Subject: Flat-packed computer desk with a glass top

Hello,

We sell home-office furniture by post and want a computer desk with a glass top for small rooms. We expect to sell 20,000 a year. Our customers want an open desk that lets light through at the sides, not a box.

The top should be at least 1,050 x 500 mm, and the desk must fit a space of 1,350 x 650 mm. The working surface should be 720 to 780 mm above the floor, with a knee opening at least 600 mm high and 850 mm wide. People lean and sit on desks, so the top must carry 80 kg anywhere. We also need somewhere low down for 20 kg of books, clear of the user's feet.

The fully loaded desk must withstand a 250 N shove at the top with its feet caught on a rug. Parts near the floor will be kicked, at about 200 N. If the glass breaks, it must not leave long blades. The desk stands in dry, heated rooms and must not scratch a wooden floor.

It travels in one flat carton, at most 120 mm thick before outer packing, and the desk itself must weigh under 35 kg. The buyer builds it at home with a cross-head screwdriver and a hammer, without glue, and must be able to take it apart when moving house.

We are aiming for a works price of about 75 euros. The maker is a joinery works that machines and paints sheet material. It has no edge-banding or profile-moulding line, and this desk won't pay for one.

Please send us a proposal.

Regards,
Purchasing, home-office range

**Design reasoning**

**What the desk has to survive**

80 kg is 785 N, and the worst places for it are the edges of the glass. 20 kg low down is 196 N. The program enters slightly higher loads, 890 N and 223 N; the sums here use the brief's. The shove acts about 750 mm above the floor, so it tries to fold the frame. A kick tries to lever off whatever stands on the floor.

**Design decisions**

1. **A glass pane of 1,200 x 590 x 8 mm.** This suits a screen and keyboard and stays inside the space allowed. Tempered glass breaks into small pieces. I estimate a peak stress of about 60 MPa, against roughly 120 MPa for tempered glass. At 6 mm it would rise by (8/6)², to about 107 MPa, which is too close. Going to 10 mm glass and 18 mm boards would add about 5.3 kg and bring the desk to nearly 36 kg, over the limit. The pane has no holes, which saves cost, but weight and friction alone don't hold it safely.

2. **Wing-shaped legs that point at the corners.** Slab ends would close the sides. Square 40 mm posts at the same rail joints would put the glass supports 69 mm inside the long edges. A rigid pane would then tip with 139 x 226 / 54 = 580 N placed 15 mm from the edge. A diagonal leg, 100 x 40 mm in section, carries its pad 27 mm from the long edge. The same sum gives about 3,000 N, before the glass bends. The feet spread outwards too.

3. **Separate legs and rails, not glued end frames.** A finished end frame is 73 mm thick, so two stacked need 146 mm. Loose pieces pack in three layers: glass 8 mm, back panel beside shelf 15 mm, legs and rails 40 mm. That is 63 mm.

4. **Cam fittings and dry dowels.** Long screws through the legs would show their heads and loosen in the board ends when the desk is rebuilt. A cam locks and frees with the screwdriver. The 26 bolts carry tension; the 14 dowels locate the boards and share the shear. The 11.5 mm cam sits in a 12 mm deep pocket, so the boards are 15 mm thick and keep a 3 mm floor.

5. **A deep back panel against sideways sway.** If the panel alone takes the shove, each end sees 250 x 745 / 2 = 93 Nm. With an 80 mm rail and a 50 mm lever, that pulls about 1,860 N on a bolt, which I expect to hold about 750 N. The panel is 390 mm deep, with a lever of at least 300 mm, so the pull is about 310 N. It ends 355 mm above the floor and leaves the sides open.

6. **Two corner joints that miss each other.** Side rail and front rail meet the same leg at a right angle. With both set 1.5 mm from the inner corner, as little as 0.5 mm of MDF would remain between their holes, even with the heights staggered. I keep the stagger, widen the front rail's face to 27 mm and set that rail 12 mm out. The least wall is then 5.3 mm.

7. **A front rail that leaves room for knees.** It is 70 mm deep, so the opening is 675 mm high. If one bumper took the whole 785 N, the rail would see about 16 MPa at the stem hole. At 60 mm deep it would see about 22 MPa, above the 20 MPa I count on for MDF.

8. **Seven soft supports in one plane.** Four 20 mm pads stand on the legs, two 13 mm bumpers on the front rail and one on the back panel. The bumpers fill the flat left on a 15 mm edge with 1 mm rounded corners. All are 4 mm high.

9. **A low shelf with its own foot.** The shelf is 190 mm deep and starts 310 mm behind the front edge of the glass, clear of the feet of somebody who sits with bent knees. Spanning 1,015 mm alone, it would sag about 18 mm under 20 kg spread evenly. With a foot at mid-length, the whole load in the middle of one half gives less than 4 mm. The foot's bolts stand at mid-thickness, so a kick pulls 200 x 113 / 20 / 2 = 565 N on each, from either side.

10. **Painted MDF throughout the woodwork.** Particleboard needs banded edges, which the works can't make. MDF can be routed, sealed and painted. One section serves all four legs and the foot, and one thickness serves every board, which helps the price.

**Making the pieces**

- Legs and foot: bevelled strip from 40 mm MDF, sawn to length and routed to profile. The flat back lies on the table. The legs' holes for the rails are drilled square to the joint faces in a handed jig.
- Rails, back panel and shelf: routed from 15 mm MDF, with all pockets on one face and the end holes drilled in a jig.
- All woodwork: sanded, sealed and painted. Pockets are bored 15.2 mm, because the coating closes them to 15 mm.
- Cam caps: injection-moulded polypropylene.
- Pads and bumpers: injection-moulded thermoplastic elastomer.
- Bought: tempered frosted glass with its bonded discs, glass fittings (neither discs nor fittings are in the model yet), cam bolts, cam locks, 8 x 30 mm beech dowels and nail-in glides with polyethylene heads.

**Building it at home**

1. Screw five bolts into each leg and nail on its glide. Put the bolts and dowels into the boards.
2. Join each front leg to an upper and a lower side rail, then add the rear leg. Turn the cams half a turn and cap the visible ones.
3. Nail the glide on the foot and lock the foot under the shelf.
4. With the left end lying down, add the back panel, the shelf and the front rail.
5. Bring the right end onto all three and lock it.
6. Stand the frame up, press in the pads and bumpers, and lay on the glass with its rounded corners forward. Screw its fittings to the legs.

The front rail and the back panel have uneven hole rows, so they can't be fitted upside down. With its dowel midway between its bolts, the panel could be, 50 mm too low, and would leave the glass without its rear support. The dowel therefore sits 20 mm above the middle, in the rear legs too, and on an upturned panel it misses its hole by 40 mm. The upper rails can be fitted upside down, but they then sit 14 mm below the leg tops, and the instructions must warn of it until their dowel is moved off the middle too.

**Check against the brief**

The model that follows still lacks the glass fittings; they must be in it before release.

- Size: met, 1,200 x 590 mm, between 1,050 x 500 and 1,350 x 650 mm; the legs stay under the glass.
- Working height: met, 5 + 740 + 4 + 8 = 757 mm, within 720 to 780 mm.
- Knee opening: met, 675 x 1,012 mm, against 600 x 850 mm.
- 80 kg anywhere on the top: **missed at two places**. I estimate that the pane tips at about 570 N placed 15 mm inside the middle of the rear edge, and at about 750 N on the very front edge. From 15 mm inside the front edge it should hold about 1,000 N. All this is to be tested. The bare pane also slides at roughly 70 to 110 N, so the glass comes off before the desk is moved. At each leg a screwed fitting, on a metal disc bonded under the glass by its maker, must hold the pane down and stop it sliding. The fittings, the glass, the front rail and the rear bumper must then be recalculated and tested.
- 20 kg low down: load met by calculation, 196 x 507 / 4 / 7,125 = 3.5 MPa against 20 MPa, with less than 4 mm of sag before creep, which can triple it; clearance **missed in part**. It is clear of the feet with bent knees, but stretched legs will meet the shelf. A shallower shelf would hold fewer books, so I ask the buyer: are bent knees enough?
- 250 N shove: to be tested. I estimate about 500 N on the worst bolt, against about 750 N.
- 200 N kick: to be tested. The foot's bolts see 565 N and should hold about 1,100 N. The legs and lower rails still have to be worked out.
- Safe breakage: met by tempering.
- Floor: met, five polyethylene glides.
- Dry, heated rooms: met, standard MDF is made for dry use.
- Open sides: met, 535 mm clear between upper and lower rails.
- Carton: met, 63 mm of contents before padding, of 120 mm allowed.
- Mass: met, about 30.5 kg without the glass fittings, under 35 kg.
- Tools, no glue, can be taken apart: met; cams and bolts take the screwdriver, glides the hammer, and the dowels are dry.
- Price: not costed, and the glass fittings will add to it. The works must price it against the 75 euros before release. The shared leg section, the single board thickness and the standard fittings serve it.

These weak spots stay open:

- The single rear bumper can see more than 7 MPa (785 N on its 11.7 mm flat) and may take a set. It needs a second one close beside it.
- Routing the legs takes an estimated 3.4 minutes each, about 4,500 hours a year; that is the price of having no moulding line, and the works must confirm that it has the hours.
- The five glides don't adjust to an uneven floor; screw-adjustable ones must replace them.

design.py (build123d, millimetres) builds the pieces and their assembly, and ends with product, the parts list, where each made piece names the folder of its shop programs. Its other words: bodies: what moves as one, the first standing still; joins: how the copies of a body hold; order: each copy with the way it comes from, and how far; carries: the load of its use; yearly: how many are made in a year; spec: the ratings, loads, sizes and flows of such a product.

FILE: design.py
"""Flat-packed computer desk: a glass top on four wing-shaped legs, joined by cam fittings and dowels."""

from collections import namedtuple
from math import atan, cos, radians, sin, sqrt

from build123d import *


# Glass top
GLASS_L, GLASS_W, GLASS_T = 1200, 590, 8
GLASS_R = 40  # front corners
ARRIS, DUB_R = 0.5, 3  # ground edges and blunted rear corners

# Legs: two joint faces at a right angle, a flat back, a crowned front and a round nose
SPAN_X, SPAN_Y = 1012, 412  # between the joint faces
LEG_H, LEG_W, LEG_T = 740, 100, 40
NOSE_R = 16
SIDE_FACE = 18  # takes the side rails
CROSS_FACE = 27  # takes the front rail or back panel; flat for 9 mm into the crown, so that the two rails' holes don't cross
RELIEF_W, RELIEF_H, RELIEF_R = 55, 66, 80

# Boards. Rows are the (bolts, dowel) at each end, measured from the top edge; the shelf's from its rear edge.
BOARD_T = 15
EASE = 1  # radius on the long edges
UPPER_H, FRONT_H, BACK_H = 80, 70, 390
LOWER_H, BELLY, LOWER_TOP = 60, 40, 130
SHELF_W, SHELF_DROP, SHELF_GAP = 190, 2, 1
UPPER_ROWS = (30, 64), 47
FRONT_ROWS = (18, 54), 38  # staggered against the upper rail's, and uneven so that it won't go on upside down
BACK_ROWS = (90, 350), 200  # the dowel is off the middle, so that the panel won't go on upside down
LOWER_ROWS = (45,), 15
SHELF_ROWS = (30, 160), 95
FOOT_BOLT_PITCH = 32

# Standard 15 mm cam fitting, drilling distance 34, and 8 x 30 dowel
CAM_D, CAM_H, CAM_REACH = 15, 11.5, 34
POCKET_D, POCKET_DEPTH = CAM_D + 0.2, 12  # sealer and paint close the pocket to 15
RAMP_R, RAMP_OFFSET, SLOT_W = 5, 1.5, 4  # the cam draws the bolt in by about 3 mm in half a turn
SOCKET_AF, RECESS_DEPTH = 4, 3  # the cam's standard drive: a PZ2 cross with a 4 mm hexagon socket
THREAD_D, THREAD_L, THREAD_PITCH = 6, 11, 2.5
COLLAR_D, COLLAR_L, NECK_D, BALL_D = 7.5, 6, 3.8, 6.5
PILOT_D, PASSAGE_D, PASSAGE_L = 5, 8, 30
DOWEL_D, DOWEL_L, DOWEL_OUT = 8, 30, 10
PLAY, GRIP = 0.2, 0.1  # on the diameter: the cam's play, and the grip of dowels and stems
HOLE_SPARE = 1  # at the bottom of a blind hole

# Caps, glass supports and glides
CAP_D, CAP_T = 18, 1.2
CAP_PIN_D, CAP_PIN_WALL, CAP_PIN_L = SOCKET_AF + 0.3, 0.8, 2.8  # a hollow pin that the flats of the cam's hexagon socket squeeze at any angle
PAD_D, BUMPER_D, PAD_T = 20, 13, 4
STEM_D, STEM_L, BEAD_H = 5, 7, 0.25
FRONT_BUMPERS, BACK_BUMPERS = (-200, 200), (0,)
GLIDE_D, GLIDE_H, GLIDE_INSET = 15, 5, 25
NAIL_D, NAIL_L, NAIL_PILOT_D = 2, 14, 1.5

K = sin(radians(45))
HEEL = SIDE_FACE * K  # from a leg's inner corner to its flat back
SETBACK = (SIDE_FACE - BOARD_T) / 2  # from the inner corner to the side rails and the back panel
FRONT_SETBACK = CROSS_FACE - BOARD_T  # the front rail's holes in the leg lie beyond the ends of the side rail's
FRAME_TOP = GLIDE_H + LEG_H
SHELF_L = SPAN_X + 2 * SETBACK
SHELF_REAR = SPAN_Y / 2 - SHELF_GAP
SHELF_UNDER = LOWER_TOP - SHELF_DROP - BOARD_T
FOOT_H = SHELF_UNDER - GLIDE_H
FOOT_BOLTS = -FOOT_BOLT_PITCH / 2, FOOT_BOLT_PITCH / 2
MID = LEG_T / 2 - HEEL  # middle of the leg section's thickness
GLIDE_AT = LEG_W - GLIDE_INSET, NOSE_R - HEEL
PAD_AT = LEG_W - NOSE_R, NOSE_R - HEEL  # in the leg's nose, close to the edge of the glass, so that leaning there doesn't tip it

Bore = namedtuple("Bore", "at along d depth")


def drill(bores):
    for bore in bores:
        with Locations(Plane(bore.at, z_dir=-Vector(bore.along))):
            Hole(bore.d / 2, bore.depth)


def host_bores(rows, at, along):
    """Bolt pilots and the dowel hole in the face that a board's end meets; at(row) is the place."""
    bolts, dowel = rows
    return [Bore(at(row), along, PILOT_D, THREAD_L + HOLE_SPARE) for row in bolts] + [Bore(at(dowel), along, DOWEL_D, DOWEL_OUT + HOLE_SPARE)]


def stem_bore(at, along):
    return Bore(at, along, STEM_D, STEM_L + HOLE_SPARE)


def nail_bore(x, y):
    return Bore((x, y, 0), (0, 0, 1), NAIL_PILOT_D, NAIL_L + HOLE_SPARE)


# Legs and foot: the inner corner stands on the z axis and the nose points along x. hand = -1 is the mirrored section.
Leg = namedtuple("Leg", "hand cross_rows cross_setback")
FRONT_LEFT_LEG, FRONT_RIGHT_LEG = Leg(1, FRONT_ROWS, FRONT_SETBACK), Leg(-1, FRONT_ROWS, FRONT_SETBACK)
REAR_LEFT_LEG, REAR_RIGHT_LEG = Leg(-1, BACK_ROWS, SETBACK), Leg(1, BACK_ROWS, SETBACK)


def leg_section(hand):
    flat = CROSS_FACE * K
    shoulder_r = (LEG_T - HEEL - flat) / (1 - K)
    crown_x, nose_x = flat + shoulder_r * K, LEG_W - NOSE_R
    lean = 2 * atan((LEG_T - 2 * NOSE_R) / (nose_x - crown_x))
    with BuildSketch() as section:
        with BuildLine():
            flats = Polyline((nose_x, -hand * HEEL), (HEEL, -hand * HEEL), (0, 0), (flat, hand * flat))
            shoulder = TangentArc(flats @ 1, (crown_x, hand * (LEG_T - HEEL)), tangent=flats % 1)
            crown = TangentArc(shoulder @ 1, (nose_x + NOSE_R * sin(lean), hand * (NOSE_R * (1 + cos(lean)) - HEEL)), tangent=shoulder % 1)
            TangentArc(crown @ 1, flats @ 0, tangent=crown % 1)
        make_face()
    return section.sketch


def relief_arc():
    return RadiusArc((0, RELIEF_H), (RELIEF_W, 0), RELIEF_R)


def leg_bores(hand, cross_rows, cross_setback):
    side, cross = (SETBACK + BOARD_T / 2) * K, (cross_setback + BOARD_T / 2) * K
    return [
        *host_bores(UPPER_ROWS, lambda row: (side, -hand * side, LEG_H - row), (K, hand * K, 0)),
        *host_bores(LOWER_ROWS, lambda row: (side, -hand * side, LOWER_TOP - GLIDE_H - row), (K, hand * K, 0)),
        *host_bores(cross_rows, lambda row: (cross, hand * cross, LEG_H - row), (K, -hand * K, 0)),
        stem_bore((PAD_AT[0], hand * PAD_AT[1], LEG_H), (0, 0, -1)),
        nail_bore(GLIDE_AT[0], hand * GLIDE_AT[1]),
    ]


def make_leg(hand, cross_rows, cross_setback):
    section, relief = leg_section(hand), relief_arc()
    with BuildPart() as leg:
        extrude(section, LEG_H, dir=(0, 0, 1))
        with BuildSketch(Plane.XZ), Locations(relief.arc_center):
            Circle(RELIEF_R)
        extrude(amount=LEG_T, both=True, mode=Mode.SUBTRACT)
        drill(leg_bores(hand, cross_rows, cross_setback))
    return leg.part


def make_front_left_leg():
    return make_leg(*FRONT_LEFT_LEG)


def make_front_right_leg():
    return make_leg(*FRONT_RIGHT_LEG)


def make_rear_left_leg():
    return make_leg(*REAR_LEFT_LEG)


def make_rear_right_leg():
    return make_leg(*REAR_RIGHT_LEG)


# The foot's bolts stand in the middle of its thickness, to bear a kick from either side, so its cams are sunk deeper.
FOOT_POCKETS = [Bore((LEG_W / 2 + x, -HEEL, FOOT_H - CAM_REACH), (0, 1, 0), POCKET_D, POCKET_DEPTH + (LEG_T - BOARD_T) / 2) for x in FOOT_BOLTS]
FOOT_PASSAGES = [Bore((LEG_W / 2 + x, MID, FOOT_H), (0, 0, -1), PASSAGE_D, PASSAGE_L) for x in FOOT_BOLTS]
FOOT_BORES = [*FOOT_PASSAGES, nail_bore(LEG_W / 2, MID)]


def make_centre_foot():
    section = leg_section(1)
    with BuildPart() as foot:
        extrude(section, FOOT_H, dir=(0, 0, 1))
        drill(FOOT_POCKETS + FOOT_BORES)
    return foot.part


# Boards lie with their pocket face at z = 0 and their top edge on the x axis.
Board = namedtuple("Board", "length width rows belly extra", defaults=(0, ()))


def shelf_seat(hand):
    """Holes for the shelf in the rear half of a lower rail."""
    return host_bores(SHELF_ROWS, lambda row: (hand * (SHELF_REAR - row), -SHELF_DROP - BOARD_T / 2, 0), (0, 0, -1))


def bumper_seats(places):
    return [stem_bore((x, 0, -BOARD_T / 2), (0, -1, 0)) for x in places]


FOOT_SEAT = [Bore((x, -SHELF_W / 2, 0), (0, 0, -1), PILOT_D, THREAD_L + HOLE_SPARE) for x in FOOT_BOLTS]
UPPER_RAIL = Board(SPAN_Y, UPPER_H, UPPER_ROWS)
LEFT_LOWER_RAIL = Board(SPAN_Y, LOWER_H, LOWER_ROWS, BELLY, shelf_seat(1))
RIGHT_LOWER_RAIL = Board(SPAN_Y, LOWER_H, LOWER_ROWS, BELLY, shelf_seat(-1))
FRONT_RAIL = Board(SPAN_X, FRONT_H, FRONT_ROWS, extra=bumper_seats(FRONT_BUMPERS))
BACK_PANEL = Board(SPAN_X, BACK_H, BACK_ROWS, extra=bumper_seats(BACK_BUMPERS))
SHELF = Board(SHELF_L, SHELF_W, SHELF_ROWS, extra=FOOT_SEAT)


def board_bores(board):
    (bolts, dowel), half, bores = board.rows, board.length / 2, list(board.extra)
    for end in (-1, 1):
        bores += [Bore((end * (half - CAM_REACH), -row, 0), (0, 0, -1), POCKET_D, POCKET_DEPTH) for row in bolts]
        bores += [Bore((end * half, -row, -BOARD_T / 2), (-end, 0, 0), PASSAGE_D, PASSAGE_L) for row in bolts]
        bores += [Bore((end * half, -dowel, -BOARD_T / 2), (-end, 0, 0), DOWEL_D - GRIP, DOWEL_L - DOWEL_OUT + HOLE_SPARE)]
    return bores


def make_board(board):
    half = board.length / 2
    with BuildPart() as panel:
        with BuildSketch():
            with BuildLine():
                sides = Polyline((-half, -board.width), (-half, 0), (half, 0), (half, -board.width))
                if board.belly:
                    SagittaArc(sides @ 1, sides @ 0, board.belly)
                else:
                    Line(sides @ 1, sides @ 0)
            make_face()
        extrude(amount=BOARD_T, dir=(0, 0, -1))
        fillet(panel.edges().filter_by(lambda edge: edge.length > board.length - EASE), EASE)
        drill(board_bores(board))
    return panel.part


def make_upper_rail():
    return make_board(UPPER_RAIL)


def make_left_lower_rail():
    return make_board(LEFT_LOWER_RAIL)


def make_right_lower_rail():
    return make_board(RIGHT_LOWER_RAIL)


def make_front_rail():
    return make_board(FRONT_RAIL)


def make_back_panel():
    return make_board(BACK_PANEL)


def make_shelf():
    return make_board(SHELF)


def make_glass_top():
    with BuildPart() as glass:
        with BuildSketch() as outline:
            Rectangle(GLASS_L, GLASS_W)
            fillet(outline.vertices().group_by(Axis.Y)[0], GLASS_R)
            fillet(outline.vertices().group_by(Axis.Y)[-1], DUB_R)
        extrude(amount=GLASS_T)
        chamfer(glass.edges().filter_by(Plane.XY), ARRIS)
    return glass.part


# Small pieces: z = 0 is the face that bears on the wood.
UP, DOWN = (Align.CENTER, Align.CENTER, Align.MIN), (Align.CENTER, Align.CENTER, Align.MAX)


def make_glass_support(disc_d):
    with BuildPart() as support:
        Cylinder(disc_d / 2, PAD_T, align=UP)
        fillet(support.edges().sort_by(Axis.Z)[-1], PAD_T / 6)
        Cylinder((STEM_D + GRIP) / 2, STEM_L, align=DOWN)
        chamfer(support.edges().sort_by(Axis.Z)[0], STEM_D / 10)
        with Locations((0, 0, -0.75 * STEM_L)):
            Torus(STEM_D / 2 - BEAD_H, 2 * BEAD_H)
    return support.part


def make_glass_pad():
    return make_glass_support(PAD_D)


def make_bumper():
    return make_glass_support(BUMPER_D)


def make_cam_cap():
    with BuildPart() as cap:
        Cylinder(CAP_D / 2, CAP_T, align=UP)
        fillet(cap.edges().sort_by(Axis.Z)[-1], CAP_T / 2)
        Cylinder(CAP_PIN_D / 2, CAP_PIN_L, align=DOWN)
        chamfer(cap.edges().sort_by(Axis.Z)[0], CAP_PIN_WALL / 3)
        Cylinder(CAP_PIN_D / 2 - CAP_PIN_WALL, CAP_PIN_L, align=DOWN, mode=Mode.SUBTRACT)
    return cap.part


def cross_recess(span, depth):
    for angle in (0, 90):
        Box(span, span / 6, depth, rotation=(0, 0, angle), align=DOWN, mode=Mode.SUBTRACT)


def make_cam_lock():
    """Locked on a bolt that comes from +x; the gate on the far side lets the neck in half a turn earlier."""
    with BuildPart() as cam:
        Cylinder((CAM_D - PLAY) / 2, CAM_H, align=DOWN)
        with Locations((-RAMP_OFFSET, 0, (BALL_D + PLAY - BOARD_T) / 2)):
            Cylinder(RAMP_R, CAM_H, align=DOWN, mode=Mode.SUBTRACT)
        with Locations((0, (BALL_D + PLAY - CAM_D) / 2, -BOARD_T / 2)):
            Box(CAM_D, CAM_D, SLOT_W, mode=Mode.SUBTRACT)
        with Locations((-CAM_D / 2, 0, -BOARD_T / 2)):
            Box(CAM_D, SLOT_W, CAM_H, align=DOWN, mode=Mode.SUBTRACT)
        cross_recess(0.6 * CAM_D, RECESS_DEPTH)
        with BuildSketch():
            RegularPolygon(SOCKET_AF / 2, 6, major_radius=False)
        extrude(amount=-RECESS_DEPTH, mode=Mode.SUBTRACT)
    return cam.part


def make_cam_bolt():
    """The head bears on both lips of the cam's slot."""
    ball_z = CAM_REACH - (RAMP_R - RAMP_OFFSET) + sqrt(BALL_D**2 - SLOT_W**2) / 2
    top = ball_z + BALL_D / 4
    with BuildPart() as bolt:
        Cylinder(THREAD_D / 2, THREAD_L, align=DOWN)
        Cylinder(COLLAR_D / 2, COLLAR_L, align=UP)
        Cylinder(NECK_D / 2, ball_z, align=UP)
        with Locations((0, 0, ball_z)):
            Sphere(BALL_D / 2)
        split(bisect_by=Plane.XY.offset(top), keep=Keep.BOTTOM)
        with Locations((0, 0, top)):
            cross_recess(0.6 * BALL_D, BALL_D / 3)
    return bolt.part


def make_dowel():
    # Its flutes, which crush in the hole, are left off
    with BuildPart() as dowel:
        with Locations((0, 0, -DOWEL_OUT)):
            Cylinder(DOWEL_D / 2, DOWEL_L, align=UP)
        chamfer(dowel.edges().filter_by(GeomType.CIRCLE), DOWEL_D / 8)
    return dowel.part


def make_nail_in_glide():
    with BuildPart() as glide:
        Cylinder(GLIDE_D / 2, GLIDE_H, align=DOWN)
        fillet(glide.edges().sort_by(Axis.Z)[0], GLIDE_H / 3)
        Cylinder(NAIL_D / 2, NAIL_L, align=UP)
    return glide.part


# Places
FL, FR, RL, RR, FOOT = "Front left leg-1", "Front right leg-1", "Rear left leg-1", "Rear right leg-1", "Centre foot-1"
UL, UR, LL, LR = "Upper rail-1", "Upper rail-2", "Left lower rail-1", "Right lower rail-1"
FRONT, BACK, LOW_SHELF = "Front rail-1", "Back panel-1", "Shelf-1"
X, Y, Z = Vector(1, 0, 0), Vector(0, 1, 0), Vector(0, 0, 1)
PLACE = {
    FL: Location((-SPAN_X / 2, -SPAN_Y / 2, GLIDE_H), 225),
    FR: Location((SPAN_X / 2, -SPAN_Y / 2, GLIDE_H), 315),
    RL: Location((-SPAN_X / 2, SPAN_Y / 2, GLIDE_H), 135),
    RR: Location((SPAN_X / 2, SPAN_Y / 2, GLIDE_H), 45),
    FOOT: Location((LEG_W / 2, SHELF_REAR - SHELF_W / 2 + MID, GLIDE_H), 180),  # under the middle of the shelf
    UL: Plane((-SHELF_L / 2, 0, FRAME_TOP), Y, X).location,
    UR: Plane((SHELF_L / 2, 0, FRAME_TOP), -Y, -X).location,
    LL: Plane((-SHELF_L / 2, 0, LOWER_TOP), Y, X).location,
    LR: Plane((SHELF_L / 2, 0, LOWER_TOP), -Y, -X).location,
    FRONT: Plane((0, -SPAN_Y / 2 - FRONT_SETBACK, FRAME_TOP), -X, Y).location,
    BACK: Plane((0, SPAN_Y / 2 + SETBACK + BOARD_T, FRAME_TOP), -X, Y).location,
    LOW_SHELF: Plane((0, SHELF_REAR, SHELF_UNDER), -X, -Z).location,
}

# A fixing sits where a board's end meets its host: z points into the board, x out of its pocket face.
Fixing = namedtuple("Fixing", "board host place")
BOLTS, DOWELS = [], []
for name, board, hosts in [(UL, UPPER_RAIL, (FL, RL)), (UR, UPPER_RAIL, (RR, FR)), (LL, LEFT_LOWER_RAIL, (FL, RL)), (LR, RIGHT_LOWER_RAIL, (RR, FR)),
                           (FRONT, FRONT_RAIL, (FR, FL)), (BACK, BACK_PANEL, (RR, RL)), (LOW_SHELF, SHELF, (LR, LL))]:
    for end, host in zip((-1, 1), hosts):
        *bolts, dowel = [Fixing(name, host, PLACE[name] * Plane((end * board.length / 2, -row, -BOARD_T / 2), Z, -end * X).location) for row in (*board.rows[0], board.rows[1])]
        BOLTS += bolts
        DOWELS.append(dowel)
BOLTS += [Fixing(FOOT, LOW_SHELF, PLACE[FOOT] * Plane(bore.at, -Y, -Z).location) for bore in FOOT_PASSAGES]
CAMS = [bolt._replace(place=bolt.place * Plane((BOARD_T / 2, 0, CAM_REACH), -Z, X).location) for bolt in BOLTS]
CAPS = [cam for cam in CAMS if cam.board in (UL, UR, FRONT, BACK) or cam.host in (FL, FR)]  # all but the cams under the shelf
LEGS = {FL: FRONT_LEFT_LEG, FR: FRONT_RIGHT_LEG, RL: REAR_LEFT_LEG, RR: REAR_RIGHT_LEG}
PADS = [Fixing(None, name, PLACE[name] * Pos(PAD_AT[0], leg.hand * PAD_AT[1], LEG_H)) for name, leg in LEGS.items()]
BUMPERS = [Fixing(None, name, PLACE[name] * Plane(bore.at, X, Y).location) for name, board in ((FRONT, FRONT_RAIL), (BACK, BACK_PANEL)) for bore in board.extra]
GLIDES = [Fixing(None, name, PLACE[name] * Pos(GLIDE_AT[0], leg.hand * GLIDE_AT[1])) for name, leg in LEGS.items()]
GLIDES.append(Fixing(None, FOOT, PLACE[FOOT] * Pos(LEG_W / 2, MID)))
FIXINGS = {"Cam bolt": BOLTS, "Cam lock": CAMS, "Cam cap": CAPS, "Dowel": DOWELS, "Glass pad": PADS, "Bumper": BUMPERS, "Nail-in glide": GLIDES}


def copies(kind, board=None, host=None):
    """The fixings of one kind at a board or a host, by their names."""
    return {f"{kind}-{n}": f for n, f in enumerate(FIXINGS[kind], 1) if board in (None, f.board) and host in (None, f.host)}


def fit(kind, board=None, host=None, side=1):
    """Steps that put such fixings in along their own axes; a cam is then turned half a turn clockwise."""
    steps = []
    for name, fixing in copies(kind, board, host).items():
        axis = Plane(fixing.place).z_dir * side
        steps.append({"put": [name], "from": axis, "travel": DOWEL_L})
        if kind == "Cam lock":
            steps[-1]["turn"] = {"at": fixing.place.position, "axis": axis, "angle": 180}
    return steps


def prepared(name):
    """A piece with its bolts, dowels and glide in, built aside."""
    steps = [{"put": [name]}, *fit("Cam bolt", host=name), *fit("Dowel", board=name, side=-1), *fit("Nail-in glide", host=name, side=-1)]
    return {"group": name, "steps": steps}


def bring(group, way):
    return {"put": ["@" + group], "from": way, "travel": 2 * CAM_REACH}


def lock(*pairs):
    return [step for board, host in pairs for kind in ("Cam lock", "Cam cap") for step in fit(kind, board, host)]


def end_frame(name, front, rear, upper, lower):
    return {"group": name, "steps": [
        *map(prepared, (front, rear, upper, lower)), {"put": ["@" + front]},
        bring(upper, Y), bring(lower, Y), *lock((upper, front), (lower, front)),
        bring(rear, Y), *lock((upper, rear), (lower, rear))]}


if __name__ == "__main__":
    upper_rail, cam_bolt, cam_lock, cam_cap = make_upper_rail(), make_cam_bolt(), make_cam_lock(), make_cam_cap()
    dowel, glass_pad, bumper, glide = make_dowel(), make_glass_pad(), make_bumper(), make_nail_in_glide()
    assembly = Compound(children=[
        PLACE[FL] * make_front_left_leg(),  # Front left leg-1
        PLACE[FR] * make_front_right_leg(),  # Front right leg-1
        PLACE[RL] * make_rear_left_leg(),  # Rear left leg-1
        PLACE[RR] * make_rear_right_leg(),  # Rear right leg-1
        PLACE[UL] * upper_rail,  # Upper rail-1
        PLACE[UR] * upper_rail,  # Upper rail-2
        PLACE[LL] * make_left_lower_rail(),  # Left lower rail-1
        PLACE[LR] * make_right_lower_rail(),  # Right lower rail-1
        PLACE[FRONT] * make_front_rail(),  # Front rail-1
        PLACE[BACK] * make_back_panel(),  # Back panel-1
        PLACE[LOW_SHELF] * make_shelf(),  # Shelf-1
        PLACE[FOOT] * make_centre_foot(),  # Centre foot-1
        Location((0, 0, FRAME_TOP + PAD_T)) * make_glass_top(),  # Glass top-1
        *[f.place * cam_bolt for f in BOLTS],  # Cam bolt
        *[f.place * cam_lock for f in CAMS],  # Cam lock
        *[f.place * cam_cap for f in CAPS],  # Cam cap
        *[f.place * dowel for f in DOWELS],  # Dowel
        *[f.place * glass_pad for f in PADS],  # Glass pad
        *[f.place * bumper for f in BUMPERS],  # Bumper
        *[f.place * glide for f in GLIDES],  # Nail-in glide
    ])

WOODWORK = "Front left leg", "Front right leg", "Rear left leg", "Rear right leg", "Centre foot", "Upper rail", "Left lower rail", "Right lower rail", "Front rail", "Back panel", "Shelf"
SUPPORTS = copies("Glass pad") | copies("Bumper")

product = {
    "name": "Computer desk with glass top",
    "yearly": 20000,
    "pieces": {
        **{name: {"folder": name.lower().replace(" ", "_"), "material": "MDF", "finish": "white paint"} for name in WOODWORK},
        "Cam cap": {"folder": "cam_cap", "material": "PP", "finish": "white plastic"},
        "Glass pad": {"folder": "glass_pad", "material": "TPE", "finish": "white plastic"},
        "Bumper": {"folder": "bumper", "material": "TPE", "finish": "white plastic"},
        "Glass top": {"bought": f"tempered glass {GLASS_L} x {GLASS_W} x {GLASS_T}, frosted, polished edges", "material": "glass", "finish": "frosted glass"},
        "Cam bolt": {"bought": f"screw-in cam bolt {THREAD_D} x {CAM_REACH}", "material": "cold-heading steel C10C", "finish": "zinc steel",
                     "threads": [{"male": True, "d": THREAD_D, "pitch": -THREAD_PITCH, "from": [0, 0, 0], "to": [0, 0, -THREAD_L]}]},
        "Cam lock": {"bought": f"furniture cam lock {CAM_D} x {CAM_H}, PZ2 cross with {SOCKET_AF} mm hexagon socket", "material": "zinc", "finish": "zinc"},
        "Dowel": {"bought": f"fluted wooden dowel {DOWEL_D} x {DOWEL_L}", "material": "beech", "finish": "beech"},
        "Nail-in glide": {"bought": f"furniture glide {GLIDE_D}, PE head on a steel nail {NAIL_D}x{NAIL_L}", "finish": "white plastic",
                          "material": "HDPE", "grams": 1.2},  # only the head is HDPE, the nail is steel
    },
    "bodies": {"frame": []},
    "joins": [
        *[[name, f.board, "press"] for name, f in copies("Dowel").items()],  # dry, and shut in between two blind holes
        *[[name, f"Cam lock-{CAMS.index(f) + 1}", "press"] for name, f in copies("Cam cap").items()],
        *[[name, f.host, "press"] for name, f in SUPPORTS.items()],
        *[[name, f.host, "press"] for name, f in copies("Nail-in glide").items()],  # nailed into a smaller pilot hole
        *[["Glass top-1", name, "rests"] for name in SUPPORTS],
    ],
    "order": [
        end_frame("left end", FL, RL, UL, LL), end_frame("right end", FR, RR, UR, LR), prepared(BACK), prepared(FRONT),
        {"group": "shelf with foot", "steps": [prepared(LOW_SHELF), prepared(FOOT), {"put": ["@" + LOW_SHELF]}, bring(FOOT, -Z), *lock((FOOT, LOW_SHELF))]},
        {"put": ["@left end"]},
        bring(BACK, X), *lock((BACK, RL)),
        bring("shelf with foot", X), *lock((LOW_SHELF, LL)),
        bring(FRONT, X), *lock((FRONT, FL)),
        bring("right end", X), *lock((BACK, RR), (LOW_SHELF, LR), (FRONT, FR)),
        *fit("Glass pad"), *fit("Bumper"),
        {"put": ["Glass top-1"], "from": Z, "travel": 50},
    ],
    "carries": [{"on": ["Glass top-1"], "newtons": 890}, {"on": [LOW_SHELF], "newtons": 223}],
    "spec": {"size": [GLASS_L, GLASS_W, FRAME_TOP + PAD_T + GLASS_T], "grams": 30500},
}
